**Hand-over after the visit to the cell builder**

The customer builds fenced polishing cells for makers of brass taps. They want a floor-standing six-axis robot arm, a gripper for tap bodies and a double-ended pedestal grinder, delivered as one station. Other cells will use the same arm for heavy castings, hence its rating. They expect to take 1,000 stations a year.

**Arm**
- Payload 210 kg, centred 240 mm in front of the tool flange and 270 mm off its axis.
- Wrist centre at least 2,250 mm from the base's vertical axis, with no blind sector round the base.
- Every axis at least 100°/s. Repeatability ±0.1 mm.
- Tool flange to ISO 9409-1-125.
- Floor fixing within 1,250 × 1,250 mm, on concrete.
- If the base axis runs away at full speed, load and reach, the arm must stop at its end of travel and stay on the floor.

**Gripper**
- The taps have a finished bore, 35 mm across and 52 mm deep, and two 8 mm notches in the rim.
- The wheel can twist a tap with 200 N m.
- A power cut must not drop the tap.
- The customer's loading station has a 6 kN ram that we may use.

**Grinder**
- Two wheels, 480 × 80 mm with a 50 mm bore, rated for 40 m/s.

**Site**
- Grinding grit and damp, up to 45 °C.
- Supply 3 × 400 V. The customer provides the controller and stop circuit in a separate cabinet.
- The whole station may weigh at most 2,100 kg. Fitters set the arm down with a fork truck.

**Price**
- About €45,000 ex works without the controller. The customer compares us with catalogue arms, so special parts must earn their place.

The designer's answer:

## What the load asks of each joint

The payload weighs 210 × 9.81 = 2.06 kN. At full stretch it hangs 1,146 + 1,000 + 215 + 240 = 2,601 mm ahead of the shoulder axis A2, which makes 5.4 kN m. The arm's own weight brings this to about 10 kN m, an estimate until the castings are weighed.

At the wrist the load's centre lies √(455² + 270²) = 529 mm from A5. That asks 1.09 kN m of A5 and, with the wrist bent, of A4. A6 sees 2.06 × 0.27 = 0.56 kN m.

## Four choices that shape the arm

| Question | Option | Sized for this brief | Result |
|---|---|---|---|
| Who holds the arm up? | A2 drive alone | 10 kN m held continuously | almost twice the chosen drive |
| | Coil spring | 32 kN at 28 N/mm stores 18 kJ; at 143 J/kg (600 MPa in shear) that is about 128 kg of wire | too heavy |
| | Gas-loaded oil cylinder | 25 to 32 kN from a 56 mm bore | chosen |
| Where do the wrist motors sit? | At the wrist | two 10 kg motors moved 1.3 m forward add 0.26 kN m to A3; cables run in the grit | rejected |
| | Behind the elbow and inside the forearm | needs shafts and gears | chosen |
| How does A1 stop? | Fixed block | met 38.3° either side, so 283° of travel | leaves a blind sector |
| | Block that trails 44.3° each way | 372° | chosen |
| What grips the tap? | Air | a hose across six joints | rejected |
| | Spring | opened by the customer's ram | chosen |

## Drives, axis by axis

The price aim decides the motors: one type serves A1 to A3 (25 N m) and another A4 to A6 (8 N m). The reduction sets each axis's torque. The reducers are cycloidal, for low backlash.

| Axis | Held at rest, kN m | Reducer rated / peak, kN m | Motor × ratio, before losses, kN m | Speed |
|---|---|---|---|---|
| A1 | none, upright axis | 4.9 / 12 | 25 × 257 = 6.4 | 123°/s |
| A2 | 5.1 at most, balanced (estimate) | 5.5 / 13.5 | 25 × 265 = 6.6 | 115°/s |
| A3 | about 4.0 (estimate) | 4.4 / 10.5 | 25 × 251 = 6.3 | 112°/s |
| A4 | 1.09 from the load | 1.4 / 3.4 | 8 × 220 = 1.8 | 179°/s |
| A5 | 1.09 from the load | 1.4 / 3.4 | 8 × 239 = 1.9 | 172°/s |
| A6 | 0.56 | 0.8 / 1.9 | 8 × 155 = 1.2 | 219°/s |

The link arm hangs on one side of the column, so the A2 reducer's bearings also carry a tilting moment. The balancing pull and a hard start of A1 ask an estimated 18 kN m, and the reducer is ordered for 19.

## Balancing the shoulder

The cylinder pulls on a pin 204 mm behind A2. Its ring area is π/4 × (56² − 36²) = 1,445 mm², which gives 25 kN at 175 bar with the link arm upright. Near level, 220 bar and a 198 mm lever give 6.3 kN m. Two 0.98 litre accumulators keep the pressure rise small. The tube screws into its eye and the manifold slides over it on O-rings, so neither joint is welded.

## Taking power to the wrist

The A4 and A5 motors drive two shafts, 677 mm long, through the forearm. A5 runs its shaft at up to 6,900 rpm. A solid 19 mm shaft would whirl at about 5,000 rpm; a 32 × 3 mm tube whirls at 10,900. The A6 motor sits on the wrist root, inside the forearm. Spur and mitre gears carry all three drives onward, so no cable goes past the forearm.

## Stopping a runaway

At 123°/s the loaded arm and its drive carry about 8.5 kJ. A folding steel tube on each side of the trailing block takes 125 kN over 70 mm and is rated at 8.7 kJ. On the 282 mm stop radius that is 35 kN m. Spread over twelve floor anchors about 0.54 m from A1, it is 5.4 kN each, with base and pads taken as one body.

## Holding and grinding the tap

A die spring compressed 16 mm at 276 N/mm pulls a slotted sleeve up a cone with 4.4 kN. Pushing the button 2 mm takes 5.0 kN. Two pins in the rim notches carry the wheel's twist: 200 N m / (2 × 20 mm) = 5 kN each, or 116 MPa in shear and about 310 MPa in bending at the 7.4 mm neck. Their heads are 8 mm square, as round pins would touch the flat notch sides along a line and dent them.

The grinder's 1,450 rpm motor has one right-hand and one left-hand shaft end, so the wheel's drag tightens both nuts. Each guard covers half a wheel, which leaves the arm room to present the tap.

## Materials and processes at 1,000 a year

| Pieces | Material | Process and what it asks |
|---|---|---|
| Base, column, link arm, neck, swing housing, stop dog | ductile iron | sand casting; 3 mm of stock on machined faces |
| Forearm, wrist root, oval cover | aluminium A356 | sand casting; keeps weight off A3, which has about 0.4 kN m to spare |
| Plinth, pedestal | cast iron | sand casting |
| Floor pads | S235 | flame-cut, drilled |
| Tower plate; guards | S355; S235 | laser-cut; guard rims rolled and welded |
| Cylinder eye, tube, manifold | S355 | cut or turned, then bored |
| Pinions and spur gears | 16MnCr5 | turned, hobbed, case-hardened, ground |
| Tool flange, mandrel | C45 | turned |
| Drive pins | 42CrMo4, quenched and tempered | turned, heads milled square |
| Gripper beam and adapter | aluminium 6061-T6 | milled, turned |

Patterns suit this volume, and cores give hollow links that also carry cables or shafts. Motors, reducers, bearings, mitre gears, couplings, accumulators, buffers and the grinder motor are bought.

## Cables through a turning base

The harness rises through an 80 mm bore on the A1 axis and twists there. The power cores are single PTFE-insulated wires, which bear the twist. A converter board on the column reads all six resolvers, so one thin data cable passes A1 instead of six resolver cables. The harness then runs up inside the link arm and loops over the elbow.

## Assembly and service

1. Join the column, A1 reducer and base, and bolt them to the pads.
2. Hang the link arm, then the forearm, each with its reducer fitted.
3. Build the wrist on a bench and slide it in with its shafts.
4. Pin the balancing cylinder in place, lay the harness, fill the gears and charge the cylinder.

Five motors come off from outside. The A6 motor comes out only with the wrist.

## Check against the brief

| Target | Verdict |
|---|---|
| 210 kg at the stated offset | not shown yet: A2 and A3 have only 0.4 kN m each in hand on estimated weights; to be worked out with the weighed castings and the load 529 mm ahead of A5, then tested |
| Reach 2,250 mm | met as drawn: 2,496 mm with A2 at its forward limit; folding buffers may take 33° of that travel at most, which leaves 350 + 1,150 × cos 38° + 1,000 = 2,256 mm |
| No blind sector | met: ±185° |
| 100°/s on every axis | met by rating, 112°/s on the slowest; to be tested loaded |
| ±0.1 mm | to be tested; no encoder on the output side |
| ISO 9409-1-125 | met: 125 mm pitch circle, 80 mm bore, M10 threads |
| Floor fixing 1,250 mm square | met: 1,115 × 1,024 mm over the pads |
| Runaway stop | not shown even once the stop circuit has cut the drive, as the 0.2 kJ to spare is 2% on an estimate; missed if the drive still pushes at peak torque, which adds 43 kN × 70 mm = 3.0 kJ, so each tube must fold over 8.5 kJ / (125 − 43) kN = 104 mm and, as the weights are estimates, at least a tenth more; to keep ±185°, the block's track and the tower plate round it must grow; the anchors' hold against tilting is to be tested |
| Tap bore, notches and 200 N m | bore and notches met; 200 N m to be tested: the square pin heads press on the cast brass with 5 kN / (8 × 5 mm) = 125 MPa, near or above the yield point of common tap alloys, so the customer must name the alloy and the heads may have to grow along the notch; the pin necks are to be checked for fatigue |
| Power cut | met as drawn: a spring holds the tap with about 1.7 kN, but at 18 mm it is pressed by 24% of its free length, which is much for a stiff die spring: its maker must confirm the life, or a longer one go in |
| 6 kN ram | force met: 5.0 kN; but 6 kN at 252 mm off the flange axis can ask 1.5 kN m of A5, rated for 1.4, so the loading station needs a rest for the beam, to be asked of the customer |
| Wheels for 40 m/s | met: π × 0.48 × 1,450 / 60 = 36.4 m/s, and at most 37.7 m/s idling |
| Grit and damp | to be tested; lip seals, a bellows on the rod and no wiring beyond the forearm |
| 45 °C | to be tested; about 300 bar is expected at 55 °C, against bought parts rated for 400 |
| 3 × 400 V, separate cabinet | met: all seven motors are 400 V types, with sockets for the cabinet's cables |
| 2,100 kg | met as drawn: 1,756 kg budgeted, and about 1,840 kg by the present estimate; the screen, larger guards and buffers asked for below may add 260 kg at most, to be checked once they are sized |
| Fork truck | pockets met: two in the base, 163 × 74 mm; the lifting pose that keeps the weight between the forks is to be worked out |
| €45,000 | not costed; all six reducers are built for this series, so quotes must show whether they earn their place against catalogue ones; two motor types, sand castings and one converter board serve it |

Weak spots, all still open:
- The A2 bearings have only about 5% in hand on an estimated load, which is to be worked out again with the weighed castings.
- A crash buffer works once, so the manual must bar A1 from running until a folded one is replaced.
- The stops of A2 and A3 hold peak drive torque and a slow overrun, not a full-speed crash. That could bring down arm and casting, so both need folding buffers too, at a loss of travel that must leave the 2,250 mm reach and the polishing poses, where A3 comes within 11° of its limit; their energy is to be worked out.
- The half guards are not safe even behind the cell's fence: mesh may not hold half a burst wheel, so the guards must open only where the tap meets the wheel, with outer cheeks that come off for a wheel change, and a steel screen must stand beyond the arm's reach; gap and plate are to be worked out.

I haven't drawn these changes into the model that follows: the stops of A1, A2 and A3 and the wheel guards hold up its release.

design.py (build123d, millimetres) builds the pieces and their assembly, and ends with product, the parts list, where each made piece names the folder of its shop programs. Its other words: bodies: what moves as one, the first standing still; joins: how the copies of a body hold; joints: a tree, each at 0 in the pose drawn; stops: copies that meet at the end of a range; loops: pins that close a linkage; couples: gears, screws, belts and cables; followers: pushed along until they touch; springs: their two ends; order: each copy with the way it comes from, and how far; show: about six seconds of the product at work; stands: false if it is held, hung or bolted down; mounted: what a wall, door or bench holds; pushed: stays until it is moved on; yearly: how many are made in a year; spec: the ratings, loads, sizes and flows of such a product; drives: what moves each axis; tools: tool points with their payload; harnesses: wires and cables with their ends, holds and runs, cut to length. Part 1 of 5:

FILE: design.py
"""Six-axis industrial arm of 210 kg payload, with a polishing gripper and a double-ended pedestal grinder."""

import cmath
import math
from functools import cache
from typing import NamedTuple

from build123d import *


# ---------------------------------------------------------------- axes
# Each link's frame has x forward, y to the robot's left and z up when the link arm is upright and the forearm level.
PAD_HEIGHT = 40
A2_OUT, A2_UP = 350, 675
LINK_LENGTH = 1150
FOREARM_LENGTH, A4_DROP = 1000, 41
FLANGE_OUT = 215
POSE = {"A1": 0, "A2": -68, "A3": 114, "A4": 0, "A5": -24, "A6": 0}
RANGE = {"A1": (-185, 185), "A2": (-140, -5), "A3": (-120, 155), "A4": (-350, 350), "A5": (-125, 125), "A6": (-350, 350)}
RATING = {"A1": (4900, 12000, 123), "A2": (5500, 13500, 115), "A3": (4400, 10500, 112),  # N m rated and peak, degrees a second
          "A4": (1400, 3400, 179), "A5": (1400, 3400, 172), "A6": (800, 1900, 219)}
PAYLOAD = 210
MASTERING = {"A1": -20, "A2": -90, "A3": 20, "A4": 0, "A5": 0, "A6": 0}  # where each gauge pin drops into its notch

FLOOR = Location()
BASE = Pos(0, 0, PAD_HEIGHT) * Rot(0, 0, -90)
COLUMN = BASE * Rot(0, 0, POSE["A1"])
LINK = COLUMN * Pos(A2_OUT, 0, A2_UP) * Rot(0, POSE["A2"] + 90, 0)
FOREARM = LINK * Pos(0, 0, LINK_LENGTH) * Rot(0, POSE["A3"] - 90, 0)
ROOT = FOREARM * Pos(FOREARM_LENGTH, 0, -A4_DROP)
NECK = ROOT * Rot(POSE["A4"], 0, 0)
SWING = NECK * Rot(0, POSE["A5"], 0)
TOOL = SWING * Pos(FLANGE_OUT, 0, 0) * Rot(POSE["A6"], 0, 0)
STATION = Pos(872, -1520, 0)

# ---------------------------------------------------------------- shop sizes
STOCK = 3  # on machined faces of castings
BLEND = 8
# On the diameter: pilots under size, journals over size and small steel seats under, other seats and hub bores under size, driven pins over size
SLIP, PRESS, TIGHT, DRIVE_FIT = 0.04, 0.01, 0.02, 0.04
PILOT_PLAY = 0.02  # the pilots of reducers and motors are h6 in seats H6; the seats of one axis are ground in one holding, for want of a large boring head
CORD, CORD_GROOVE = 2, (2.5, 1.6)  # O-rings at fixed faces are squeezed by a fifth
LEAD_IN, EDGE = 0.8, 0.3  # chamfers: of a fitting bore, and of a cut edge that a hand meets
PITCH = {3: 0.5, 4: 0.7, 5: 0.8, 6: 1, 8: 1.25, 10: 1.5, 12: 1.75, 16: 2, 20: 2.5, 24: 3}
WAYS = {"+X": (1, 0, 0), "-X": (-1, 0, 0), "+Y": (0, 1, 0), "-Y": (0, -1, 0), "+Z": (0, 0, 1), "-Z": (0, 0, -1)}
CUT = Mode.SUBTRACT


# ---------------------------------------------------------------- sketches and features
def facing(way, x=0, y=0, z=0):
    """The plane through a point that looks along an axis."""
    return Plane((x, y, z), x_dir=(0, 1, 0) if way[1] == "X" else (1, 0, 0), z_dir=WAYS[way])


def turn(plane, angle):
    return Plane(plane.location * Rot(0, 0, angle))


def shift(plane, u=0, v=0, w=0):
    return Plane(plane.location * Pos(u, v, w))


def flip(plane):
    return Plane(plane.location * Rot(180, 0, 0))


def polar(radius, angle):
    return radius * math.cos(math.radians(angle)), radius * math.sin(math.radians(angle))


def ring(radius, count, first=None):
    """Evenly spaced points, half a step off the x axis unless the first is given."""
    return [polar(radius, (180 / count if first is None else first) + 360 * k / count) for k in range(count)]


def grid(u, v):
    return [(u, v), (-u, v), (-u, -v), (u, -v)]


def both_sides(half):
    """Corners mirrored about the first axis."""
    return [*half, *((u, -v, *rest) for u, v, *rest in reversed(half) if v)]


def outline(corners, arcs=False):
    """A sketch through corners (u, v); a third number rounds the corner over that length of each side, with a parabola or an arc."""
    spots, bends = [Vector(c[0], c[1]) for c in corners], []
    for k, corner in enumerate(corners):
        sides = [p - spots[k] for p in (spots[k - 1], spots[(k + 1) % len(spots)])]
        backs = [min(corner[2] if len(corner) > 2 else 0, 0.46 * side.length) for side in sides]
        bends.append([spots[k] + side.normalized() * (min(backs) if arcs else back) for side, back in zip(sides, backs)])
    edges = []
    for k, (start, end) in enumerate(bends):
        if start != end:
            edges.append(Edge.make_tangent_arc(start, spots[k] - start, end) if arcs else Edge.make_bezier(start, spots[k], end))
        edges.append(Edge.make_line(end, bends[(k + 1) % len(bends)][0]))
    return Face(Wire(edges))


def panel(u0, u1, v0, v1, corner=0):
    """A rectangle, with corners of that radius."""
    with BuildSketch() as sketch:
        with Locations(((u0 + u1) / 2, (v0 + v1) / 2)):
            RectangleRounded(u1 - u0, v1 - v0, corner) if corner else Rectangle(u1 - u0, v1 - v0)
    return sketch.face()


def disc(d, *centres):
    with BuildSketch() as sketch:
        with Locations(*(centres or [(0, 0)])):
            Circle(d / 2)
    return sketch.sketch


def slot(length, width, at=(0, 0), angle=0):
    with BuildSketch() as sketch:
        with Locations(at):
            SlotOverall(length, width, rotation=angle)
    return sketch.face()


def pull(sketch, start, end, plane=Plane.XY, mode=Mode.ADD):
    """Extrudes a sketch between two heights over a plane."""
    extrude(plane.offset(start).location * sketch, end - start, dir=plane.z_dir, mode=mode)


def across(sketch, y0, y1, mode=Mode.ADD):
    """Extrudes a side view (x, z) from y0 to y1."""
    pull(sketch, -y1, -y0, Plane.XZ, mode)


def spin(profile, plane=Plane.XY, mode=Mode.ADD):
    """Revolves corners (radius, height) about a plane's normal."""
    revolve(plane.location * Plane.XZ.location * outline(profile, arcs=True), Axis(plane.origin, plane.z_dir), mode=mode)


def steps(start, *lengths, edge=LEAD_IN):
    """The (radius, height) line of a stepped shaft from (diameter, end) pairs, with both ends chamfered; a negative edge suits a bore."""
    line = []
    for d, end in lengths:
        line += [(d / 2, start), (d / 2, end)]
        start = end
    (r0, z0), (r1, z1) = line[0], line[-1]
    return [(r0 - edge, z0), (r0, z0 + abs(edge)), *line[1:-1], (r1, z1 - abs(edge)), (r1 - edge, z1)] if edge else line


def grooved(d, *grooves):
    """The (diameter, end) pairs of lands of one diameter, each with a groove (diameter, from, to) behind it."""
    return [pair for floor, start, end in grooves for pair in ((d, start), (floor, end))]


def turned(outside, inside=None, plane=Plane.XY):
    """Revolves the wall between two such lines; a bore that ends on the axis is blind."""
    inside = inside or [(0, outside[0][1])]
    spin([*outside, *[(0, outside[-1][1])] * (inside[-1][0] == 0), *inside[::-1]], plane)


def smooth(rows, count):
    """Rows at even steps on curves that pass through the given rows and never overshoot them."""
    spans = [math.hypot(b[0] - a[0], max(abs(v - u) for u, v in zip(a[1:], b[1:]))) for a, b in zip(rows, rows[1:])]
    rates = [[(v - u) / h for u, v in zip(a, b)] for a, b, h in zip(rows, rows[1:], spans)]
    slopes = [rates[0], *([2 * p * q / (p + q) if p * q > 0 else 0 for p, q in zip(a, b)] for a, b in zip(rates, rates[1:])), rates[-1]]
    for i in range(count):
        s, k = i * sum(spans) / (count - 1), 0
        while k < len(spans) - 1 and s > spans[k]:
            s, k = s - spans[k], k + 1
        t, h = s / spans[k], spans[k]
        yield [(1 + 2 * t) * (1 - t) ** 2 * a + t * (1 - t) ** 2 * h * p + t * t * (3 - 2 * t) * b + t * t * (t - 1) * h * q
               for a, b, p, q in zip(rows[k], rows[k + 1], slopes[k], slopes[k + 1])]


class Seat(NamedTuple):
    """A round machined face, with the wall that rises from it toward the tool."""
    floor: Plane
    d: float
    height: float
    spigot: float = 0  # diameter left standing in the middle
    mouth: float = 0  # length of a fitting bore, which has a lead-in if it ends in a face


class Pocket(NamedTuple):
    """An oblong machined face, with the wall that rises from it toward the tool."""
    floor: Plane
    length: float
    width: float
    height: float
    corner: float = 10


class Holes(NamedTuple):
    """A pattern of holes into a face: drilled, reamed, or tapped to the length of thread."""
    face: Plane
    at: list
    d: float
    depth: float
    thread: float = 0
    reamed: bool = False
    pitch: float = 0
    point: float = 140

    @property
    def drill(self):
        return round(self.d - (self.pitch or PITCH[self.d]), 2) if self.thread else self.d


def tapped(face, at, d, thread):
    return Holes(face, at, d, thread + 3 * PITCH[d], thread)


def spot_faces(holes, d, height):
    return [Seat(shift(holes.face, *at), d, height) for at in holes.at]


def cutter(feature):
    """The room that a seat, a pocket or one hole takes, about z."""
    if isinstance(feature, Pocket):
        return Solid.extrude(panel(-feature.length / 2, feature.length / 2, -feature.width / 2, feature.width / 2, feature.corner), (0, 0, feature.height))
    r = feature.d / 2
    if isinstance(feature, Seat):
        lead = [(r, feature.mouth - LEAD_IN), (r + LEAD_IN, feature.mouth), (r + LEAD_IN, feature.height)] if 0 < feature.mouth < feature.height else [(r, feature.height)]
        profile = [(feature.spigot / 2, 0), (r, 0), *lead, (feature.spigot / 2, feature.height)]
    else:
        core = feature.drill / 2
        thread = [(r, -feature.thread), (core, -feature.thread)] if feature.thread else []
        profile = [(0, 0.5), (r, 0.5), *thread, (core, -feature.depth), (0, -feature.depth - core / math.tan(math.radians(feature.point / 2)))]
    return Solid.revolve(Plane.XZ.location * outline(profile), 360, Axis.Z)


def machine(features):
    """Cuts seats, pockets and holes from the part in hand."""
    tools = []
    for feature in features:
        planes = [shift(feature.face, *at) for at in feature.at] if isinstance(feature, Holes) else [feature.floor]
        tools += [plane.location * cutter(feature) for plane in planes]
    add(tools, mode=CUT)


# ---------------------------------------------------------------- gears and keys
BACKLASH = 0.12
# DIN 6885 keys by shaft: width, height, depth in the shaft; 25 and 42, which are hollow shafts too, and 50 take a smaller key than the standard's
KEYS = {15: (5, 5, 3), 18: (6, 6, 3.5), 19: (6, 6, 3.5), 25: (5, 5, 3), 32: (10, 8, 5), 42: (8, 5, 3), 50: (10, 8, 5)}
KEY_LENGTH = 14


def flank(module, teeth, radii):
    """Half the angle that an involute tooth spans at each radius."""
    pitch, angle = module * teeth / 2, math.radians(20)
    involute = lambda a: math.tan(a) - a
    at_pitch = (math.pi * module / 2 - BACKLASH) / (2 * pitch) + involute(angle)
    return [(r, at_pitch - involute(math.acos(min(1, pitch * math.cos(angle) / r)))) for r in radii]


@cache
def toothed(module, teeth):
    """The section of a spur gear, with a tooth on +x."""
    root, tip = module * (teeth / 2 - 1.25), module * (teeth / 2 + 1)
    foot = max(root, module * teeth / 2 * math.cos(math.radians(20)))
    side = flank(module, teeth, [foot, (foot + tip) / 2, tip])
    spot = lambda r, a: Vector(r * math.cos(a), r * math.sin(a))
    edges = []
    for k in range(teeth):
        a, half = 2 * math.pi * k / teeth, side[0][1]
        up, down = [spot(r, a - h) for r, h in side], [spot(r, a + h) for r, h in side[::-1]]
        tooth = [Edge.make_three_point_arc(*up), Edge.make_line(up[-1], down[0]), Edge.make_three_point_arc(*down)]
        if foot > root:
            tooth = [Edge.make_line(spot(root, a - half), up[0]), *tooth, Edge.make_line(down[-1], spot(root, a + half))]
        edges += [*tooth, Edge.make_line(spot(root, a + half), spot(root, a + 2 * math.pi / teeth - half))]
    return Face(Wire(edges))


def meshing(direction, angle, teeth, mate_teeth):
    """The angle of a gear that lies in that direction from its mate, which stands at angle."""
    return direction + 180 + 180 / teeth + (direction - angle) * mate_teeth / teeth


def key_top(d):
    return d / 2 + KEYS[d][1] - KEYS[d][2]


def key_bed(d, z):
    """The floor of a keyway on a shaft's +x side, with its own x along the shaft."""
    return Plane((d / 2 - KEYS[d][2], 0, z), x_dir=(0, 0, 1), z_dir=(1, 0, 0))


def key(d, z, length=KEY_LENGTH, mode=Mode.ADD):
    """A fitted key or, cut, its keyway."""
    pull(slot(length, KEYS[d][0]), 0, KEYS[d][1], key_bed(d, z), mode)


def hub_keyway(d, start, end):
    pull(panel(0, key_top(d) + 0.3, -KEYS[d][0] / 2, KEYS[d][0] / 2), start, end, mode=CUT)


# ---------------------------------------------------------------- motors, and the reducers that a gear maker builds for this series
class Motor(NamedTuple):
    name: str
    square: float
    flange: float
    body: float
    length: float
    pilot: float
    bolt_circle: float
    screw: int
    shaft: int
    shaft_length: float
    stator: float
    rotor: float
    kg: float

    @property
    def bolts(self):
        return ring(self.bolt_circle / 2, 4)


# Wound for 69 and 54 V at 1000 rpm, which is 370 V at most at the axes' full speeds
MAIN_MOTOR = Motor("AC servo motor 400 V 5.5 kW 25 N m 22 A, to 5500 rpm, with 24 V brake and resolver", 180, 16, 205, 255, 180, 215, 12, 32, 58, 156, 94, 24)  # IEC flange FF215
WRIST_MOTOR = Motor("AC servo motor 400 V 2.5 kW 8 N m 9 A, to 7000 rpm, with 24 V brake and resolver", 126, 12, 212, 240, 110, 130, 8, 19, 40, 104, 62, 10)  # IEC flange FF130
SOCKET_APART, SOCKET_HEIGHT, SOCKET_REACH = 17, 17, 26


class Reducer(NamedTuple):
    """Heights run from the carrier's mounting face into the reducer."""
    name: str
    carrier: float
    pilot: float
    body: float
    flange: float
    case_from: float
    flange_from: float
    flange_to: float
    length: float
    carrier_bolts: list
    carrier_screw: int
    case_bolts: list
    case_screw: int
    case_kg: float
    carrier_kg: float


MAIN_BEARING = (13, 16)  # height and width of its section


class Cycloid(NamedTuple):
    """The two stages inside a main reducer."""
    pins: int
    pin_d: float
    throw: float
    plate: float
    disc: float
    bore: float
    crank: float
    module: float
    sun_teeth: int
    crank_teeth: int
    bearing: tuple = MAIN_BEARING

    @property
    def crank_radius(self):
        return self.module * (self.sun_teeth + self.crank_teeth) / 2

    @property
    def hold_from(self):
        return self.plate + 2 * self.disc + 0.6

    @property
    def gear_from(self):
        return self.plate + 2 * self.disc + self.bearing[1] + 14


GEAR_WIDTH = 14
A2_CARRIER_BOLTS = [polar(120, side + step) for side in (0, 90, 180, 270) for step in (-18, 0, 18)]
NECK_BOLTS = both_sides([polar(77, angle) for angle in (7.5, 22.5, 37.5, 82.5, 97.5, 112.5, 157.5, 172.5)])  # a straight driver passes the neck's head
WRIST_BOLTS = [p for angle in range(26, 71, 11) for p in grid(*polar(109, angle))]
# The main bearings bear twice the tilting moment for a moment. A2 has heavier ones: the counterbalance's pull and a full start of A1 tilt it with 18000 N m
REDUCERS = {
    "A1": Reducer("hollow two-stage cycloidal reducer 47:1, 4900 N m, tilting moment 20000 N m", 380, 180, 416, 490, 8, 44, 125, 133, ring(160, 18), 16, ring(223, 18, 0), 16, 46, 48),
    "A2": Reducer("two-stage cycloidal reducer 265:1, 5500 N m, tilting moment 19000 N m", 296, 150, 326, 376, 8, 36, 60, 120, A2_CARRIER_BOLTS, 16, ring(176, 16), 12, 17, 33),
    "A3": Reducer("two-stage cycloidal reducer 251:1, 4400 N m, tilting moment 7000 N m", 232, 120, 256, 312, 8, 26, 48, 116, ring(95, 12), 16, ring(142, 16), 12, 11, 18),
    "A4": Reducer("hollow cycloidal reducer 70:1, 1400 N m", 184, 100, 200, 236, 4, 31, 68, 95, NECK_BOLTS, 10, grid(*polar(109, 8)), 10, 5, 14),
    "A5": Reducer("cycloidal reducer 76:1, 1400 N m", 160, 96, 188, 236, 6, 44, 62, 62, ring(62, 12), 10, ring(106, 12), 8, 4.5, 6.5),
    "A6": Reducer("cycloidal reducer 155:1, 800 N m", 136, 80, 156, 200, 3, 11, 29, 60, ring(52, 12), 8, ring(90, 16), 8, 2.8, 5)}
CYCLOIDS = {"A1": Cycloid(46, 12, 2, 40, 20, 98, 70, 2, 60, 60),
            "A2": Cycloid(53, 8, 1.5, 42, 18, 66, 50, 1.5, 17, 85, (20, 24)),
            "A3": Cycloid(50, 7, 1.3, 36, 16, 40, 42, 1.25, 17, 85)}
WRIST_RATIO = {"A4": 70, "A5": 76, "A6": 155}
CLEARANCE_HOLE = {3: 3.4, 4: 4.5, 5: 5.5, 6: 6.6, 8: 9, 10: 11, 12: 13.5, 16: 17.5, 24: 25}

BASE_TOP, A3_FACE = 226, -198
A4_FACE, A5_FACE, A6_FACE = -240, 52, 197
A1, A2, A3, A4, A5, A6 = REDUCERS.values()
SCALLOP_TOP = 79
COLUMN_FOOT = BASE_TOP + A1.flange_to
A1_MODULE, A1_PINION_TEETH, A1_WHEEL_TEETH = 2.5, 21, 115
A1_WHEEL, CENTRE_BEARING = (136, 158), 398
A1_MOTOR_ANGLE = 135
A1_MOTOR_AT = polar(A1_MODULE * (A1_PINION_TEETH + A1_WHEEL_TEETH) / 2, A1_MOTOR_ANGLE)
WRIST_MODULE, WRIST_PINION_TEETH, WRIST_WHEEL_TEETH = 2, 20, 63
SHAFT_OFFSET = WRIST_MODULE * (WRIST_PINION_TEETH + WRIST_WHEEL_TEETH) / 2
SHAFT_SIDE = {"A4": -1, "A5": 1}
FOREARM_REAR, ROOT_REAR = -195, -431
# The A4 and A5 motors stand one above the other behind the elbow; the A6 motor sits on the wrist root, inside the forearm
MOTOR_FACE = {"A1": turn(facing("+Z", *A1_MOTOR_AT, 455), 45), "A2": facing("+Y", A2_OUT, 40, A2_UP), "A3": facing("+Y", y=68),
              "A4": facing("-X", FOREARM_REAR, 0, -A4_DROP - SHAFT_OFFSET), "A5": facing("-X", FOREARM_REAR, 0, -A4_DROP + SHAFT_OFFSET),
              "A6": facing("-X", -487)}
MOTORS = {axis: MAIN_MOTOR if axis in CYCLOIDS else WRIST_MOTOR for axis in POSE}
PILOT_DEPTH = 5
CLAMP_BOLTS, CLAMP_HEIGHT = [(-28, 0), (28, 0)], 28
BUFFER, BUFFER_BACK = (56, 40, 36), 12  # it is struck along x, and backs on a cast lug behind its screw
GAUGE_REACH, HOLDER, HOLDER_BOLTS = 20, (12, 44, 20), [(0, -15), (0, 15)]  # from a mastering cartridge's seat to the face with the notch
HOLDER_OFF = GAUGE_REACH - HOLDER[0] / 2
NOTCH_PAD, NOTCH_PAD_WIDTH = 4, 24  # on castings the notch is in a milled pad: the gauge pin clears the pad by 1.5 and the raw metal by 5.5
DOWEL, FLANGE_DOWEL = (6, 20), (10, 24)
ONE = [(0, 0)]


def bore(face, d, depth):
    """A fitting bore into a machined face."""
    return Seat(face.offset(-depth), d, depth + 0.5, mouth=depth)


def spigot(d):
    return d - PILOT_PLAY


def bearing_seat(face, d, depth):
    return bore(face, d - TIGHT, depth)


def buffer_seat(face):
    length, width, height = BUFFER
    return [Pocket(turn(shift(face, length / 2 - BUFFER_BACK), 90), width + 22, length, height + 1), tapped(face, ONE, 8, 17)]


def dowel_hole(face, at):
    return Holes(face, [at], DOWEL[0], DOWEL[1] / 2 + 2, reamed=True)


def motor_seat(axis, face_d):
    face, motor = MOTOR_FACE[axis], MOTORS[axis]
    return [Seat(face, face_d, 30), bore(face, motor.pilot, PILOT_DEPTH), tapped(face, motor.bolts, motor.screw, 2 * motor.screw)]


def oil_hole(face, depth, thread=13):
    """For an M16 x 1.5 plug, DIN 908."""
    return Holes(face, ONE, 16, depth, thread, pitch=1.5)


def oil_port(face, depth, thread=13):
    return [Seat(face, 25, 12), oil_hole(face, depth, thread)]


def holder_seat(face):
    return tapped(face, HOLDER_BOLTS, 5, 12)


def notch(face):
    """The sunk cone whose lowest point a gauge pin finds."""
    return Holes(face, ONE, 8, 0.5, point=118)


def radial(plane, radius, angle, height=0):
    """The plane that looks outward from a place round another plane's normal."""
    return Plane(plane.location * Rot(0, 0, angle) * facing("+X", radius, 0, height).location)


def clamp_seat(face):
    return [Seat(face, 90, STOCK + 1), tapped(face, CLAMP_BOLTS, 6, 15)]


def boss(face, length, width, depth, mode=Mode.ADD):
    """A tapering cast pad under a face, with stock on it."""
    loft([face.offset(z).location * slot(length + grow, width + grow) for z, grow in ((STOCK, 0), (-depth, depth / 4))], mode=mode)


# ---------------------------------------------------------------- base
PAD_OUTLINE, PAD_OUT, PAD_ANGLE = panel(-130, 130, -165, 165, 55), 495, 41
PAD_BOLTS, PAD_PIN, PAD_ANCHORS = [(-67, -68), (-67, 68)], (-67, 0), [(38, v) for v in (-120, 0, 120)]
FOOT_PIN, ANCHOR_WELL = (16, 80), (48, 24)
PAD_PLACES = [Rot(0, 0, angle) * Pos(PAD_OUT, 0, 0) for angle in (PAD_ANGLE, 180 - PAD_ANGLE, 180 + PAD_ANGLE, -PAD_ANGLE)]
PINNED_PADS = PAD_PLACES[1::2]  # two feet on a diagonal locate the base


def anchor_wells(face, at, thickness):
    """For resin anchors M20, which are set through the holes on site, with their nuts sunk under flush caps"""
    holes = Holes(face, at, 22, thickness + 1)
    return [holes, *spot_faces(holes._replace(face=face.offset(-ANCHOR_WELL[1])), ANCHOR_WELL[0], ANCHOR_WELL[1] + 1)]


PAD_CUTS = [Holes(Plane.XY, PAD_BOLTS, 24, PAD_HEIGHT + 12, PAD_HEIGHT + 6), Holes(Plane.XY, [PAD_PIN], FOOT_PIN[0], PAD_HEIGHT + 3, reamed=True),
            *anchor_wells(Plane.XY, PAD_ANCHORS, PAD_HEIGHT)]
FOOT_RELIEF, PLATE_TOP = 12, 32
PLATE_QUARTER = [(415, 235, 30), (310, 400, 30), (225, 417, 20)]
BASE_ROWS = [(FOOT_RELIEF + 4, 370, 343, 208, 408), (216, 228, 210, 86, 394)]  # height, nose, shoulder, corner, half width
BASE_ROOF = [(-420, 178), (-190, 214, 60), (190, 214, 60), (420, 178)]
BASE_WALL, BASE_DECK = 13, 38
FORK_POCKET = (205, 368, 90, 164)
NOSE_RECESS = (204, 92, 85)  # back, half width, floor
NOSE_RIB, NOSE_RIB_OUT = [(80, 292, 9), (196, 208, 6)], 62  # height, front, half thickness
TOWER_REAR, TOWER_TOP, TOWER_RIGHT, TOWER_HALF, DOG_ROOM = -372, 303, -268, 150, 316
TOWER_WING = [(-350, TOWER_HALF - 20), (-296, 242), (-190, 262), (-190, TOWER_HALF - 20)]  # on the left
# The trailing stop runs on a tongue at each end, in a groove of the base and a slot of the tower plate, and is struck midway between them
STOP_OUT, STOP_MEETS = 282, 38.3  # its radius; its angle from the dog as they meet
STOP_SWING = RANGE["A1"][1] - 180 + STOP_MEETS + 1
STOP_TONGUE, TONGUE_ANGLE, TRACK_PLAY = 24, 4, 0.3  # width; half the angle between its round ends
STOP_LEDGE, STOP_FLOOR = BASE_TOP - 3, BASE_TOP - 21
SOCKET_FACE = facing("-X", TOWER_REAR, 0, 118)
SOCKET_WINDOW, SOCKET_BOLTS = (82, 48), grid(96, 60)
TOWER_BOLTS = both_sides([(-348, 40), (-344, 120), (-274, 212)])
BASE_CLAMP = turn(facing("-Z", -112, 0, 90), 90)
BASE_EARTH, BASE_STUDS = turn(facing("-Z", -275, 0, 192), 90), [(-22, 0), (22, 0)]
DRAIN_AT, BASE_PLUG = (165, 0), facing("+X", 199, 0, 206)  # the A1 gear oil leaves through the carrier and the deck
ANCHOR_HOLES = Holes(facing("+Z", z=PLATE_TOP - 2), [tuple((place * Pos(*at)).position)[:2] for place in PAD_PLACES for at in PAD_BOLTS], 25, PLATE_TOP - 1.5)
FOOT_PIN_HOLES = Holes(facing("+Z", z=PLATE_TOP), [tuple((place * Pos(*PAD_PIN)).position)[:2] for place in PINNED_PADS], FOOT_PIN[0] + 0.5, PLATE_TOP + 0.5)
A1_CARRIER_HOLES = Holes(facing("+Z", z=BASE_TOP), A1.carrier_bolts, 17.5, BASE_DECK + 4)
FOOT_CENTRES = [tuple((place * Pos(-85, 0)).position)[:2] for place in PAD_PLACES]
BASE_CUTS = [*(Seat(facing("-Z", *at), 330, STOCK + 1) for at in FOOT_CENTRES),
             *spot_faces(A1_CARRIER_HOLES._replace(face=facing("-Z", z=BASE_TOP - BASE_DECK + 2)), 28, 5),
             Seat(facing("+Z", z=BASE_TOP), 420, STOCK + 1), bore(facing("+Z", z=BASE_TOP), A1.pilot, 8), A1_CARRIER_HOLES,
             *spot_faces(ANCHOR_HOLES, 48, 5), ANCHOR_HOLES, FOOT_PIN_HOLES,
             Seat(facing("+Z", -280, -25, TOWER_TOP), 640, STOCK + 1), tapped(facing("+Z", z=TOWER_TOP), TOWER_BOLTS, 16, 23),
             *clamp_seat(BASE_CLAMP), Seat(BASE_EARTH, 80, STOCK + 1), tapped(BASE_EARTH, BASE_STUDS, 6, 11.5), tapped(SOCKET_FACE, SOCKET_BOLTS, 6, 11),
             Holes(facing("+Z", z=BASE_TOP), [DRAIN_AT], 10, 20), *oil_port(BASE_PLUG, 38)]


def make_floor_pad():
    with BuildPart() as pad:
        pull(PAD_OUTLINE, -PAD_HEIGHT, 0)
        chamfer(pad.edges().filter_by(Plane.XY), EDGE)
        machine(PAD_CUTS)
    return pad.part


def all_round(quarter):
    return both_sides([*quarter, *((-u, v, *rest) for u, v, *rest in reversed(quarter))])


def stop_track(swing=STOP_SWING, play=TRACK_PLAY):
    half = swing + TONGUE_ANGLE
    with BuildSketch() as sketch:
        SlotArc(Edge.make_circle(STOP_OUT, start_angle=180 - half, end_angle=180 + half), STOP_TONGUE + play)
    return sketch.face()


def stop_ledge(mode):
    pull(stop_track(STOP_SWING + 3, 34), STOP_FLOOR - BASE_WALL, STOP_LEDGE, mode=mode)


def base_shell(inset):
    """The flared body with its roof, nose recess and rear tower; inset, the room inside."""
    with BuildPart() as shell:
        loft([Pos(0, 0, z) * outline(all_round([(nose - 1.2 * inset, 0, 70), (shoulder - 1.2 * inset, 150, 110), (corner - inset, half - inset, 32)]))
              for z, nose, shoulder, corner, half in BASE_ROWS])
        pull(outline([*((y, z - inset, *rest) for y, z, *rest in BASE_ROOF), (420, 300), (-420, 300)]), -400, 400, Plane.YZ, CUT)
        back, half, floor = NOSE_RECESS
        loft([Pos(0, 0, z) * panel(back - inset - flare, 450, -half - inset - flare, half + inset + flare, 20) for z, flare in ((floor - inset, 0), (230, 6))], mode=CUT)
        loft([Pos(0, 0, z) * panel(TOWER_REAR + 1.3 * inset, -205 - inset, right + inset, left - inset, 14)
              for z, right, left in ((BASE_ROWS[0][0], -190, TOWER_HALF + 40), (TOWER_TOP + STOCK - 3 * inset, -190, TOWER_HALF))])
        loft([Pos(0, 0, z) * outline([(rear + 1.3 * inset, -150), (rear + 1.3 * inset + splay, right + inset, 16), (-190 - inset, right + inset - splay, 16), (-190 - inset, -150)])
              for z, rear, right, splay in ((60, TOWER_REAR + 62, TOWER_RIGHT - 30, 50), (TOWER_TOP + STOCK - 3 * inset, TOWER_REAR + 22, TOWER_RIGHT - 14, 30))])
        loft([Pos(0, 0, z) * outline([(x + (1.3 * inset + lean if x < -200 else -inset), y - inset, 16) for x, y in TOWER_WING]) for z, lean in ((60, 40), (TOWER_TOP + STOCK - 3 * inset, 0))])
        spin([(0, BASE_TOP - 6 - inset), (DOG_ROOM + inset, BASE_TOP - 6 - inset, 8), (DOG_ROOM + 4 + inset, 330), (0, 330)], mode=CUT)
    return shell.part


@cache
def base_body():
    with BuildPart() as body:
        add(base_shell(0))
        spin([(0, 60), (206, 60), (200, BASE_TOP + STOCK), (0, BASE_TOP + STOCK)])
        loft([Pos(0, 0, z) * outline(all_round([(x - draft, y - draft, r) for x, y, r in PLATE_QUARTER])) for z, draft in ((FOOT_RELIEF, 0), (PLATE_TOP, 1))])
        fillet(body.edges(Select.NEW), BLEND)
        stop_ledge(Mode.ADD)
        for y in (-NOSE_RIB_OUT, NOSE_RIB_OUT):
            loft([Pos(0, y, z) * panel(NOSE_RECESS[0] - 10, front, -half, half, 4) for z, front, half in NOSE_RIB])
        for sx, sy in grid(1, 1):
            loft([Pos(0, 0, z) * outline([(sx * x, sy * y, 20) for x, y in ((408 - d, 228 + d), (306 - d, 395 - d), (226 + d, 410 - d), (226 + d, 330), (310 + d, 190 + d))])
                  for z, d in ((-STOCK, 2), (FOOT_RELIEF + 2, 0))])
    return body.part


@cache
def base_room():
    """Under the deck and round the fork tubes, open at the bottom"""
    y0, y1, z0, z1 = FORK_POCKET
    with BuildPart() as room:
        add(base_shell(BASE_WALL))
        extrude(room.faces().sort_by(Axis.Z)[0], 30)
        for side in (-1, 1):
            pull(panel(*sorted((side * (y0 - BASE_WALL), side * 450)), z0 - BASE_WALL, z1 + 40, 26), -400, 400, Plane.YZ, CUT)
        spin([(0, BASE_TOP - BASE_DECK), (205, BASE_TOP - BASE_DECK, 12), (240, 215), (0, 215)], mode=CUT)
        stop_ledge(CUT)
        boss(BASE_CLAMP, 70, 20, 102, CUT)
        boss(BASE_EARTH, 68, 24, 20, CUT)
        pull(disc(140), 150, BASE_TOP + 30)
        pull(panel(-SOCKET_WINDOW[0], SOCKET_WINDOW[0], -SOCKET_WINDOW[1], SOCKET_WINDOW[1], 14), -40, 10, SOCKET_FACE)
    return room.part


def fork_pockets():
    y0, y1, z0, z1 = FORK_POCKET
    with BuildPart() as pockets:
        for side in (-1, 1):
            pull(panel(*sorted((side * y0, side * y1)), z0, z1, 14), -400, 330, Plane.YZ)
    return pockets.part


def make_base_frame():
    with BuildPart() as base:
        add(base_body())
        add([base_room(), fork_pockets()], mode=CUT)
        machine(BASE_CUTS)
        pull(stop_track(), STOP_FLOOR, STOP_LEDGE + 1, mode=CUT)
    return base.part


# ---------------------------------------------------------------- rotating column
PIVOT, PIVOT_FACE, PIVOT_D, BALANCE_Y = (-448, 606), -205, 40, -255
COLUMN_DECK, TUBE_D = 450, 90
SKIRT = [(0, COLUMN_FOOT - STOCK), (245, COLUMN_FOOT - STOCK), (245, 410, 24), (170, COLUMN_DECK + 2, 50), (0, COLUMN_DECK + 2)]
GEAR_ROOM = [(0, 320), (204, 320), (202.5, 390), (195, 402), (150, 426), (90, 426), (86, 422), (84, CENTRE_BEARING - STOCK), (66, CENTRE_BEARING - STOCK), (65, 426), (48, 426), (48, 480), (0, 480)]
SHOULDER = [(0, -STOCK), (244, -STOCK), (243, 42, 6), (234, 48, 4), (226, 130, 22), (0, 130)]
MOTOR_RECESS = [(0, -30), (36, -30), (36, 40 + STOCK), (196, 40 + STOCK, 14), (208, 180), (0, 180)]
# x; bottom and top; right and left at the bottom; right and left at the top
SPINE_ROWS = [(-455, 540, 672, -180, -100, -180, -100), (-370, 462, 676, -178, -84, -176, -90), (-245, 392, 668, -176, -62, -170, -78),
              (-110, 385, 690, -182, -50, -152, -66), (0, 385, 718, -176, -52, -130, -52), (70, 385, 756, -160, -8, -92, -12),
              (140, 382, 806, -125, 110, -36, 70), (245, 372, 800, -72, 116, 4, 104), (340, 410, 760, -22, 110, 8, 104), (480, 496, 720, 10, 92, 12, 98)]
SPINE_WALL, SPINE_WINDOW = 15, slot(130, 80, (-115, 550))
A2_AXIS = facing("+Y", A2_OUT, 0, A2_UP)
HORN = [(112, 770), (96, 885, 40), (182, 890, 14), (222, 838), (190, 770)]
A2_STOP = [(170, 400), (316, 408, 8), (316, 464, 8), (170, 464)]
A2_CARRIER_HOLES = Holes(MOTOR_FACE["A2"], A2.carrier_bolts, 17.5, 45)
BOX_FACE, BOX_BOLTS = turn(facing("+Z", -345, 16, 490), 90), [(-45, 0), (45, 0)]
COLUMN_CLAMPS = [facing("+Y", 0, -CLAMP_HEIGHT, 660), facing("+Y", -228, -62, 610), turn(facing("-Y", -80, -262, 392), 90)]
COLUMN_PLUG = facing("+Z", 50, 150, COLUMN_DECK + 2)
HUB_D, A2_GAUGE_ANGLE = 410, 143
COLUMN_GAUGE = shift(turn(facing("-Y", A2_OUT, -42, A2_UP), A2_GAUGE_ANGLE), HUB_D / 2 + NOTCH_PAD + HOLDER_OFF)
PIVOT_SEAT = facing("-Y", PIVOT[0], PIVOT_FACE, PIVOT[1])
COLUMN_CUTS = [Seat(facing("-Z", z=COLUMN_FOOT), 510, STOCK + 1), bore(facing("-Z", z=COLUMN_FOOT), A1.body, 10),
               tapped(facing("-Z", z=COLUMN_FOOT), A1.case_bolts, 16, 32), Seat(facing("-Z", z=CENTRE_BEARING), 180, STOCK + 1),
               bore(facing("-Z", z=CENTRE_BEARING), 140 + PILOT_PLAY, 16), Seat(facing("-Z", z=COLUMN_DECK - 10), 110, 16, mouth=16),
               Seat(flip(A2_AXIS), 420, STOCK + 4), bore(flip(A2_AXIS), A2.pilot, 8),
               Seat(PIVOT_SEAT, 160, STOCK + 1), bore(PIVOT_SEAT, PIVOT_D, 72), Pocket(turn(COLUMN_GAUGE, 90), 56, 24, 6), holder_seat(COLUMN_GAUGE),
               *motor_seat("A2", 290), bore(MOTOR_FACE["A2"].offset(-PILOT_DEPTH), 80, 10), A2_CARRIER_HOLES,
               *motor_seat("A1", 256), bore(MOTOR_FACE["A1"].offset(-PILOT_DEPTH), 80, 10), *oil_port(COLUMN_PLUG, 42),
               Seat(BOX_FACE, 130, STOCK + 1), tapped(BOX_FACE, BOX_BOLTS, 6, 10),
               *(cut for face in COLUMN_CLAMPS for cut in clamp_seat(face))]


def spine_section(x, bottom, top, right, left, top_right, top_left, wall=0):
    """The outside has round corners; those of the core, a wall further in, are bevelled."""
    corners = [(right + wall, bottom + wall), (left - wall, bottom + wall), (top_left - wall, top - wall), (top_right + wall, top - wall)]
    section = outline(corners if wall else [(*corner, 30) for corner in corners])
    return Plane.YZ.offset(x).location * (section.chamfer_2d(14, 14, section.vertices()) if wall else section)


@cache
def column_body():
    with BuildPart() as body:
        spin(SKIRT)
        spin([(0, -85), (70, -85), (124, -40, 14), (124, STOCK), (0, STOCK)], MOTOR_FACE["A1"])
        loft([spine_section(*row) for row in smooth(SPINE_ROWS, 20)])
        fillet(body.edges(Select.NEW), BLEND)
        across(outline(HORN), -44, 36)
        across(panel(300, 650, 360, 700), -250, -STOCK - 1, CUT)
        across(panel(262, 320, 400, 700), -250, -44, CUT)
        across(outline(A2_STOP), -43, 20)
        spin([(0, -STOCK - 1), (212, -STOCK - 1), (218, -250), (0, -250)], A2_AXIS, CUT)
        spin(SHOULDER, A2_AXIS)
        spin([(0, PIVOT_FACE - STOCK), (68, PIVOT_FACE - STOCK), (73, -140), (70, -92, 16), (0, -92)], facing("+Y", PIVOT[0], 0, PIVOT[1]))
        loft([Plane.XZ.offset(-y).location * panel(-345 - half, -345 + half, 490 - depth, 490 + STOCK, 4) for y, half, depth in ((-100, 26, 34), (74, 18, 20))])
        pull(panel(-92, -58, -40, 40), -1, 9, BOX_FACE, CUT)
        boss(COLUMN_PLUG, 36, 32, 22)
        boss(facing("+Z", -375, -135, 680), 130, 56, 20)
        spin([(0, 425), (20, 425, 12), (28, 480), (0, 480)], facing("+Z", -353, -131))
        pull(slot(120, 24), 0, 10, radial(Plane.XY, 240, -48, 378), CUT)
        for face, depth in zip(COLUMN_CLAMPS, (44, 26, 45)):
            boss(face, 74, 30, depth)
    return body.part


@cache
def column_room():
    with BuildPart() as room:
        loft([spine_section(*row, SPINE_WALL + 3) for row in list(smooth(SPINE_ROWS, 20))[1:16]], ruled=True)
        across(disc(116, PIVOT), -250, 0, CUT)
        spin([(0, 300), (250, 300), (250, 412), (174, COLUMN_DECK + 6), (0, COLUMN_DECK + 6)], mode=CUT)
        spin([(0, -250), (234, -250), (232, 44), (220, 50), (220, 200), (0, 200)], A2_AXIS, CUT)
        across(SPINE_WINDOW, -110, -30)
        spin(GEAR_ROOM)
        across(disc(28, PIVOT), PIVOT_FACE - 30, -60)
        spin([(0, -75), (36, -75), (74, -52, 10), (74, -24, 8), (36, -24), (36, 35), (0, 35)], MOTOR_FACE["A1"])
        across(slot(74, 34, (136, 844), 52), -18, 150)
        across(disc(36, (316, 436)), 16, 150)
        spin(MOTOR_RECESS, A2_AXIS)
    return room.part


def make_rotating_column():
    with BuildPart() as column:
        add(column_body())
        add(column_room(), mode=CUT)
        machine(COLUMN_CUTS)
    return column.part


# ---------------------------------------------------------------- link arm
# height; rear and front; outer edge, its crown, crease and inner face; width of the inner bevel
LINK_ROWS = [(-150, -118, 176, -290, 12, -168, -90, 62), (-75, -182, 202, -308, 16, -178, -80, 45), (0, -214, 216, -325, 18, -192, -78, 40),
             (100, -206, 210, -348, 20, -215, -98, 30), (200, -178, 196, -364, 22, -236, -128, 28), (350, -150, 171, -382, 22, -255, -150, 24),
             (520, -129, 146, -391, 20, -260, -160, 18), (720, -121, 134, -382, 18, -245, -162, 14), (860, -126, 138, -360, 14, -236, -172, 14),
             (950, -133, 143, -341, 12, -236, -196, 14),
             (1050, -148, 154, -316, 8, -232, -204, 15), (1150, -168, 168, -289, 7, -226, -204, 16), (1205, -159, 159, -275, 6, -224, -204, 15),
             (1255, -131, 131, -262, 5, -222, -204, 14), (1292, -90, 90, -253, 4, -220, -204, 12), (1316, -28, 28, -247, 2, -219, -205, 8)]
LINK_WALL = 12
HUB_RIM = facing("+Y", y=-8)
HUB = [(0, STOCK - 8), (HUB_D / 2, STOCK - 8), (HUB_D / 2, -150, 24), (156, -156, 4), (150, -168, 6), (0, -172)]
HUB_ROOM = [(0, 30), (193, 30), (191, -A2.flange_to + STOCK), (A2.body / 2 - STOCK, -A2.flange_to + STOCK), (A2.body / 2 - STOCK, -132), (144, -140), (0, -152)]
LINK_PIN, LINK_PIN_D, EAR_D, EAR_FACE, FORK_HALF = (-204, 0), 30, 112, -338, 30
ROD_RING = 50  # the rear pivot alone locates the counterbalance: the rod end's ring floats on its pin, 5 clear of each cast cheek
EAR_BLEND = [(0, -257, -338), (50, -235, -338), (110, -209, -336), (190, -178, -332)]  # height, rear edge, outer face
MOUTH_ARCH = [(-300, -260), (-300, 0), (-150, 0), (-100, 26, 30), (0, 76, 60), (130, 68, 40), (186, 20, 20), (150, -260)]
MOUTH_SLOPE = [(-420, 60), (-296, 24, 30), (-200, -62, 40), (-186, -200), (-420, -200)]
# The rod's slot ends in a full arch, and the rear wall is thickened inward round it, up to a flat on the core
ROD_SLOT, ROD_SLOT_FRONT, FORK_FLAT = slot(260, 2 * FORK_HALF, (BALANCE_Y, -20), 90), -146, -172
ELBOW_FACE = facing("+Y", 0, A3_FACE, LINK_LENGTH)
ELBOW_WALL, ELBOW_OPENING, ELBOW_COVER_D, ELBOW_TILT = 26, 232, 270, 15
ELBOW_COVER_FACE = Plane(facing("-Y", 0, -289, LINK_LENGTH).location * Rot(-ELBOW_TILT, 0, 0))
ELBOW_COVER_BOLTS = ring(127, 6, 0)
A3_CARRIER_HOLES = Holes(ELBOW_FACE, A3.carrier_bolts, 17.5, ELBOW_WALL + 4)
LINK_BUFFERS = [shift(turn(facing("+Y", x, -50, z), side * 90 - angle), -22) for angle, side in ((-7, 1), (72, -1)) for x, z in [polar(243, angle)]]
BUFFER_HEEL = [(-40, 22, 20), (-100, -85)]  # along the buffer, outward
LINK_PADS = [facing("-Y", 0, -391, 190), facing("-Y", 0, -376, 890)]
LINK_PAD_WALL = 33
LINK_PLUGS = [facing("-Y", x, -166, z) for x, z in (polar(128, -90), polar(128, 0))]  # drain and filler
GROOVE_ROWS = [(290, -393, 6), (400, -401, 40), (540, -404, 56), (690, -398, 42), (820, -382, 6)]  # height, floor, width
A3_GAUGE_OUT, A2_NOTCH_ANGLE = 180, A2_GAUGE_ANGLE + MASTERING["A2"] + 90
LINK_GAUGE, LINK_EARTH = facing("-Y", 0, -206, LINK_LENGTH + A3_GAUGE_OUT), facing("-Y", -50, A3_FACE - ELBOW_WALL, LINK_LENGTH)
LINK_NOTCH = notch(radial(facing("-Y", y=-42 - HOLDER[2] / 2), HUB_D / 2 + NOTCH_PAD, A2_NOTCH_ANGLE))
LINK_NOTCH_PAD = shift(turn(facing("+Y", y=-62), -A2_NOTCH_ANGLE), HUB_D / 2 + NOTCH_PAD)
EAR_SEAT, LINK_PIN_BOLTS = facing("-Y", LINK_PIN[0], EAR_FACE), ring(23.5, 4)
LINK_CUTS = [Seat(HUB_RIM, 430, STOCK + 1), Seat(facing("+Y", y=-A2.flange_to), A2.flange + 4, STOCK + 1), bore(facing("+Y", y=-A2.flange_to), A2.body, 62),
             tapped(facing("+Y", y=-A2.flange_to), A2.case_bolts, 12, 24), Pocket(turn(shift(LINK_NOTCH_PAD, 11, 0, -STOCK), 90), 70, 22, 30),
             Seat(ELBOW_FACE, 300, STOCK + 3), bore(ELBOW_FACE, A3.pilot, 8), A3_CARRIER_HOLES,
             *(cut for face in LINK_BUFFERS for cut in buffer_seat(face)), Seat(LINK_GAUGE, 22, 40), tapped(LINK_GAUGE, ONE, 10, 15),
             *spot_faces(A3_CARRIER_HOLES._replace(face=flip(ELBOW_FACE.offset(-ELBOW_WALL))), 27, 4),
             Seat(EAR_SEAT, 64, 12), bore(EAR_SEAT, LINK_PIN_D, 148), tapped(EAR_SEAT, LINK_PIN_BOLTS, 6, 12), Seat(LINK_EARTH, 27, 4), tapped(LINK_EARTH, ONE, 6, 11.5),
             *(cut for face in LINK_PADS for cut in (Seat(face, 124, 16), Holes(face, CLAMP_BOLTS, 6.6, LINK_PAD_WALL + 2))),
             *(cut for face in LINK_PLUGS for cut in oil_port(face, 26)),
             Seat(ELBOW_COVER_FACE, ELBOW_COVER_D + 2, 14), tapped(ELBOW_COVER_FACE, ELBOW_COVER_BOLTS, 5, 10)]


def link_section(z, rear, front, outer, crown, crease, inner, bevel, wall=0):
    rear, front, outer, inner = rear + wall, front - wall, outer + wall, inner - wall
    corners = [(0, outer - 1.3 * crown, 200), (front - 8, outer, 20), (front, crease, 10), (front - bevel, inner - 5, 26),
               (0, inner, 200), (rear + bevel, inner - 5, 26), (rear, crease, 10), (rear + 8, outer, 20)]
    return Pos(0, 0, z) * outline(corners)


def link_ears(mode):
    across(disc(EAR_D, LINK_PIN), EAR_FACE - 2, BALANCE_Y - FORK_HALF, mode)
    across(disc(EAR_D - 28, LINK_PIN), BALANCE_Y + FORK_HALF, -150, mode)


@cache
def link_body():
    with BuildPart() as body:
        loft([link_section(*row) for row in smooth(LINK_ROWS, 36)])
        spin(HUB, facing("+Y"))
        pull(panel(-12, STOCK, -NOTCH_PAD_WIDTH / 2, NOTCH_PAD_WIDTH / 2, 2), 0, HOLDER[2], LINK_NOTCH_PAD)
        link_ears(Mode.ADD)
        loft([Pos(0, 0, z) * panel(rear, -150, outer, BALANCE_Y - FORK_HALF - 1, 10) for z, rear, outer in EAR_BLEND])
        spin([(0, STOCK), (140, STOCK), (146, -14), (0, -14)], ELBOW_FACE)
        across(slot(70, 48, (0, LINK_LENGTH + 165), 90), -240, -194)
        across(slot(64, 36, (0, LINK_LENGTH - 205), 90), -212, -160)
        across(slot(70, 48, polar(166, -52), -52), -166, -120)
        for face, out in zip(LINK_BUFFERS, (-1, 1)):
            for front, top in (([(62, -60), (44, 22, 6)], STOCK), ([(STOCK - BUFFER_BACK, -50), (STOCK - BUFFER_BACK, 22)], BUFFER[2] - 2)):
                pull(outline([(u, out * v, *rest) for u, v, *rest in front + BUFFER_HEEL]), -26, top, face)
        loft([Pos(0, 0, z) * outline([(0, floor + 4, width), (-width / 2 - 12, floor - 16), (width / 2 + 12, floor - 16)]) for z, floor, width in GROOVE_ROWS], mode=CUT)
        for face in LINK_PADS:
            boss(face, 116, 52, 28)
    return body.part


@cache
def link_room():
    with BuildPart() as room:
        loft([link_section(*row, LINK_WALL) for row in ((-170, *LINK_ROWS[0][1:]), *smooth(LINK_ROWS[:11], 18))], ruled=True)
        split(bisect_by=Plane.YZ.offset(FORK_FLAT))
        across(outline(MOUTH_ARCH), -430, -158)
        pull(outline(MOUTH_SLOPE), 100, 260, Plane.YZ)
        spin([(r - 1 if r else 0, y + 1, *rest) for r, y, *rest in HUB], facing("+Y"), CUT)
        link_ears(CUT)
        pull(ROD_SLOT, -330, ROD_SLOT_FRONT, Plane.YZ)
        pull(disc(300), -ELBOW_WALL - 2, 10, ELBOW_FACE, CUT)
        across(slot(288, 278, (0, LINK_LENGTH - 14)), A3_FACE - 80, A3_FACE - ELBOW_WALL - 2)
        pull(disc(ELBOW_COVER_D + 22), -17, 30, ELBOW_COVER_FACE, CUT)
        pull(disc(ELBOW_OPENING), -180, -ELBOW_WALL - 2, ELBOW_FACE)
        for face in LINK_PADS:
            pull(slot(100, 44), -LINK_PAD_WALL, 10, face, CUT)
        spin(HUB_ROOM, facing("+Y"))
        across(disc(22, LINK_PIN), EAR_FACE - 30, -168)
    return room.part


def make_link_arm():
    with BuildPart() as arm:
        add(link_body())
        add(link_room(), mode=CUT)
        machine([*LINK_CUTS, LINK_NOTCH])
    return arm.part

# ---------------------------------------------------------------- forearm
FOREARM_FRONT = FOREARM_LENGTH + ROOT_REAR
# x; top and bottom; then (y, z) of five corners down the right side and five up the left
FOREARM_ROWS = [(FOREARM_REAR - STOCK, 156, -214, -48, 150, -76, 104, -84, -41, -80, -172, -56, -210, 56, -210, 74, -172, 76, -41, 72, 104, 48, 150),
                (0, 168, -206, -56, 158, -104, 112, -110, -52, -74, -150, -44, -198, 42, -198, 66, -152, 67, -41, 66, 112, 42, 160),
                (150, 146, -192, -66, 138, -138, 108, -146, -70, -100, -138, -48, -184, 40, -184, 68, -138, 72, -41, 68, 88, 40, 136),
                (300, 110, -177, -62, 104, -130, 80, -142, -78, -96, -132, -48, -170, 40, -169, 80, -122, 92, -41, 80, 52, 42, 100),
                (450, 88, -165, -58, 76, -114, 40, -128, -62, -96, -116, -52, -152, 52, -152, 94, -106, 110, -41, 94, 26, 54, 72),
                (FOREARM_FRONT - 22, 82, -164, -61, 65, -106, 20, -123, -41, -106, -102, -61, -147, 61, -147, 106, -102, 123, -41, 106, 20, 61, 65)]
FOREARM_WALL, FOREARM_D, BARREL_D = 11, 246, 320
A3_SEAT = facing("-Y", y=A3_FACE + A3.flange_to)
A3_SEAL_FACE = facing("-Y", y=-78)
WRIST_FACE = facing("+X", FOREARM_FRONT, 0, -A4_DROP)
FOREARM_BUFFERS = [shift(turn(shift(A3_SEAT, *polar(205, angle)), angle + side * 90), -27) for angle, side in ((-12, -1), (47, 1))]
BUFFER_RIB = [(170, -1), (232, -4), (230, 17.5), (232, 39), (170, 36), (170, 17.5)]  # radius, angle
FOREARM_NOTCH = notch(shift(A3_SEAT, *polar(A3_GAUGE_OUT, MASTERING["A3"]), BUFFER[2]))
FOREARM_PLUGS = [facing(way, 0, -100, WAYS[way][2] * (BARREL_D / 2 - 2)) for way in ("+Z", "-Z")]  # filler and drain
ROOT_DOWEL = (111, 0)
FOREARM_CLAMPS = [facing("+Z", 232, -70, 164), turn(facing("+Y", 140, 76, -132), 90)]
FLAT_FACE = Plane((330, -88, 92), x_dir=(1, 0.07, -0.1), z_dir=(0.12, -0.57, 0.801))
REAR_PAD = facing("+Z", -168, 0, 176)
HATCH_FACE, HATCH_D, HATCH_OPENING, HATCH_BOLTS = facing("+Y", 238, 98, -A4_DROP), 148, 116, ring(66, 4)  # over the A6 motor's plugs
BUFFER_LUG = [(130, -75), (272, -48), (262, -16), (250, 18), (238, 55), (120, 70)]  # radius, angle
FOREARM_CUTS = [Seat(A3_SEAT, BARREL_D + 6, STOCK + 1), bore(A3_SEAT, A3.body, 72), tapped(A3_SEAT, A3.case_bolts, 12, 26), bore(A3_SEAL_FACE, 47, 12),
                *(cut for face in FOREARM_BUFFERS for cut in buffer_seat(face)), Seat(FOREARM_NOTCH.face, 56, STOCK + 1),
                *motor_seat("A3", 262), Seat(HATCH_FACE, HATCH_D + 10, 12), tapped(HATCH_FACE, HATCH_BOLTS, 5, 10),
                Seat(WRIST_FACE, 260, STOCK + 1), bore(WRIST_FACE, A4.body, 7), tapped(WRIST_FACE, WRIST_BOLTS, 10, 23), dowel_hole(WRIST_FACE, ROOT_DOWEL),
                Seat(facing("-X", FOREARM_REAR, 0, -20), 440, STOCK + 1), *motor_seat("A4", 0)[1:], *motor_seat("A5", 0)[1:],
                *(cut for face in FOREARM_CLAMPS for cut in clamp_seat(face)),
                Seat(REAR_PAD, 130, STOCK + 1), tapped(REAR_PAD, [(0, -30), (0, 30)], 10, 16), *(cut for face in FOREARM_PLUGS for cut in oil_port(face, 32))]


def forearm_section(x, top, bottom, *sides, wall=0):
    spots = list(zip(sides[::2], sides[1::2]))
    corners = [complex(*p) for p in ((0, top), *spots[:5], (0, bottom), *spots[5:])]
    inward = [1j * (b - a) / abs(b - a) for a, b in zip(corners, corners[1:] + corners[:1])]
    moved = [p + wall * 2 * (m + n) / abs(m + n) ** 2 for p, m, n in zip(corners, inward[-1:] + inward, inward)]
    return Plane.YZ.offset(x).location * outline([(p.real, p.imag, 30) for p in moved])


@cache
def forearm_body():
    with BuildPart() as body:
        loft([forearm_section(*row) for row in smooth(FOREARM_ROWS, 12)])
        spin([(0, -60), (112, -60), (FOREARM_D / 2, -40, 10), (FOREARM_D / 2, STOCK), (0, STOCK)], WRIST_FACE)
        spin([(0, STOCK), (BARREL_D / 2 - 2, STOCK), (BARREL_D / 2 + 1, -90, 8), (120, -125), (0, -125)], A3_SEAT)
        loft([A3_SEAT.offset(z).location * outline([(*polar(r + grow, a), 20) for r, a in BUFFER_LUG]) for z, grow in ((STOCK, 0), (-32, 2))])
        boss(turn(REAR_PAD, 90), 110, 46, 40)
        boss(turn(shift(FOREARM_CLAMPS[0], 0, 30, -8), 90), 190, 76, 70)
        boss(FOREARM_CLAMPS[0], 76, 30, 12)
        loft([FLAT_FACE.offset(z).location * outline([(-30 - grow, -36 - grow, 8), (70 + grow, -36 - grow, 8), (70 + grow, 36 + grow, 8), (-30 - grow, 36 + grow, 8)]) for z, grow in ((10, 0), (-20, 4))])
        loft([FLAT_FACE.offset(z).location * outline([(60, -30 - grow), (205 + grow, 0, 20), (60, 30 + grow)]) for z, grow in ((-2, 0), (-26, 8))])
        boss(FOREARM_CLAMPS[1], 78, 28, 30)
        spin([(0, STOCK), (HATCH_D / 2 + 1, STOCK), (HATCH_D / 2 + 6, -40), (0, -40)], HATCH_FACE)
        fillet(body.edges(Select.NEW), BLEND / 2)
        spin([(0, STOCK), (124, STOCK), (128, -34), (0, -34)], MOTOR_FACE["A3"])
        extrude(A3_SEAT.location * outline([polar(r, a) for r, a in BUFFER_RIB]), BUFFER[2] - NOTCH_PAD, dir=A3_SEAT.z_dir, taper=2)
        boss(turn(FOREARM_NOTCH.face, MASTERING["A3"] + 90), NOTCH_PAD_WIDTH, 14, NOTCH_PAD + 2)
    return body.part
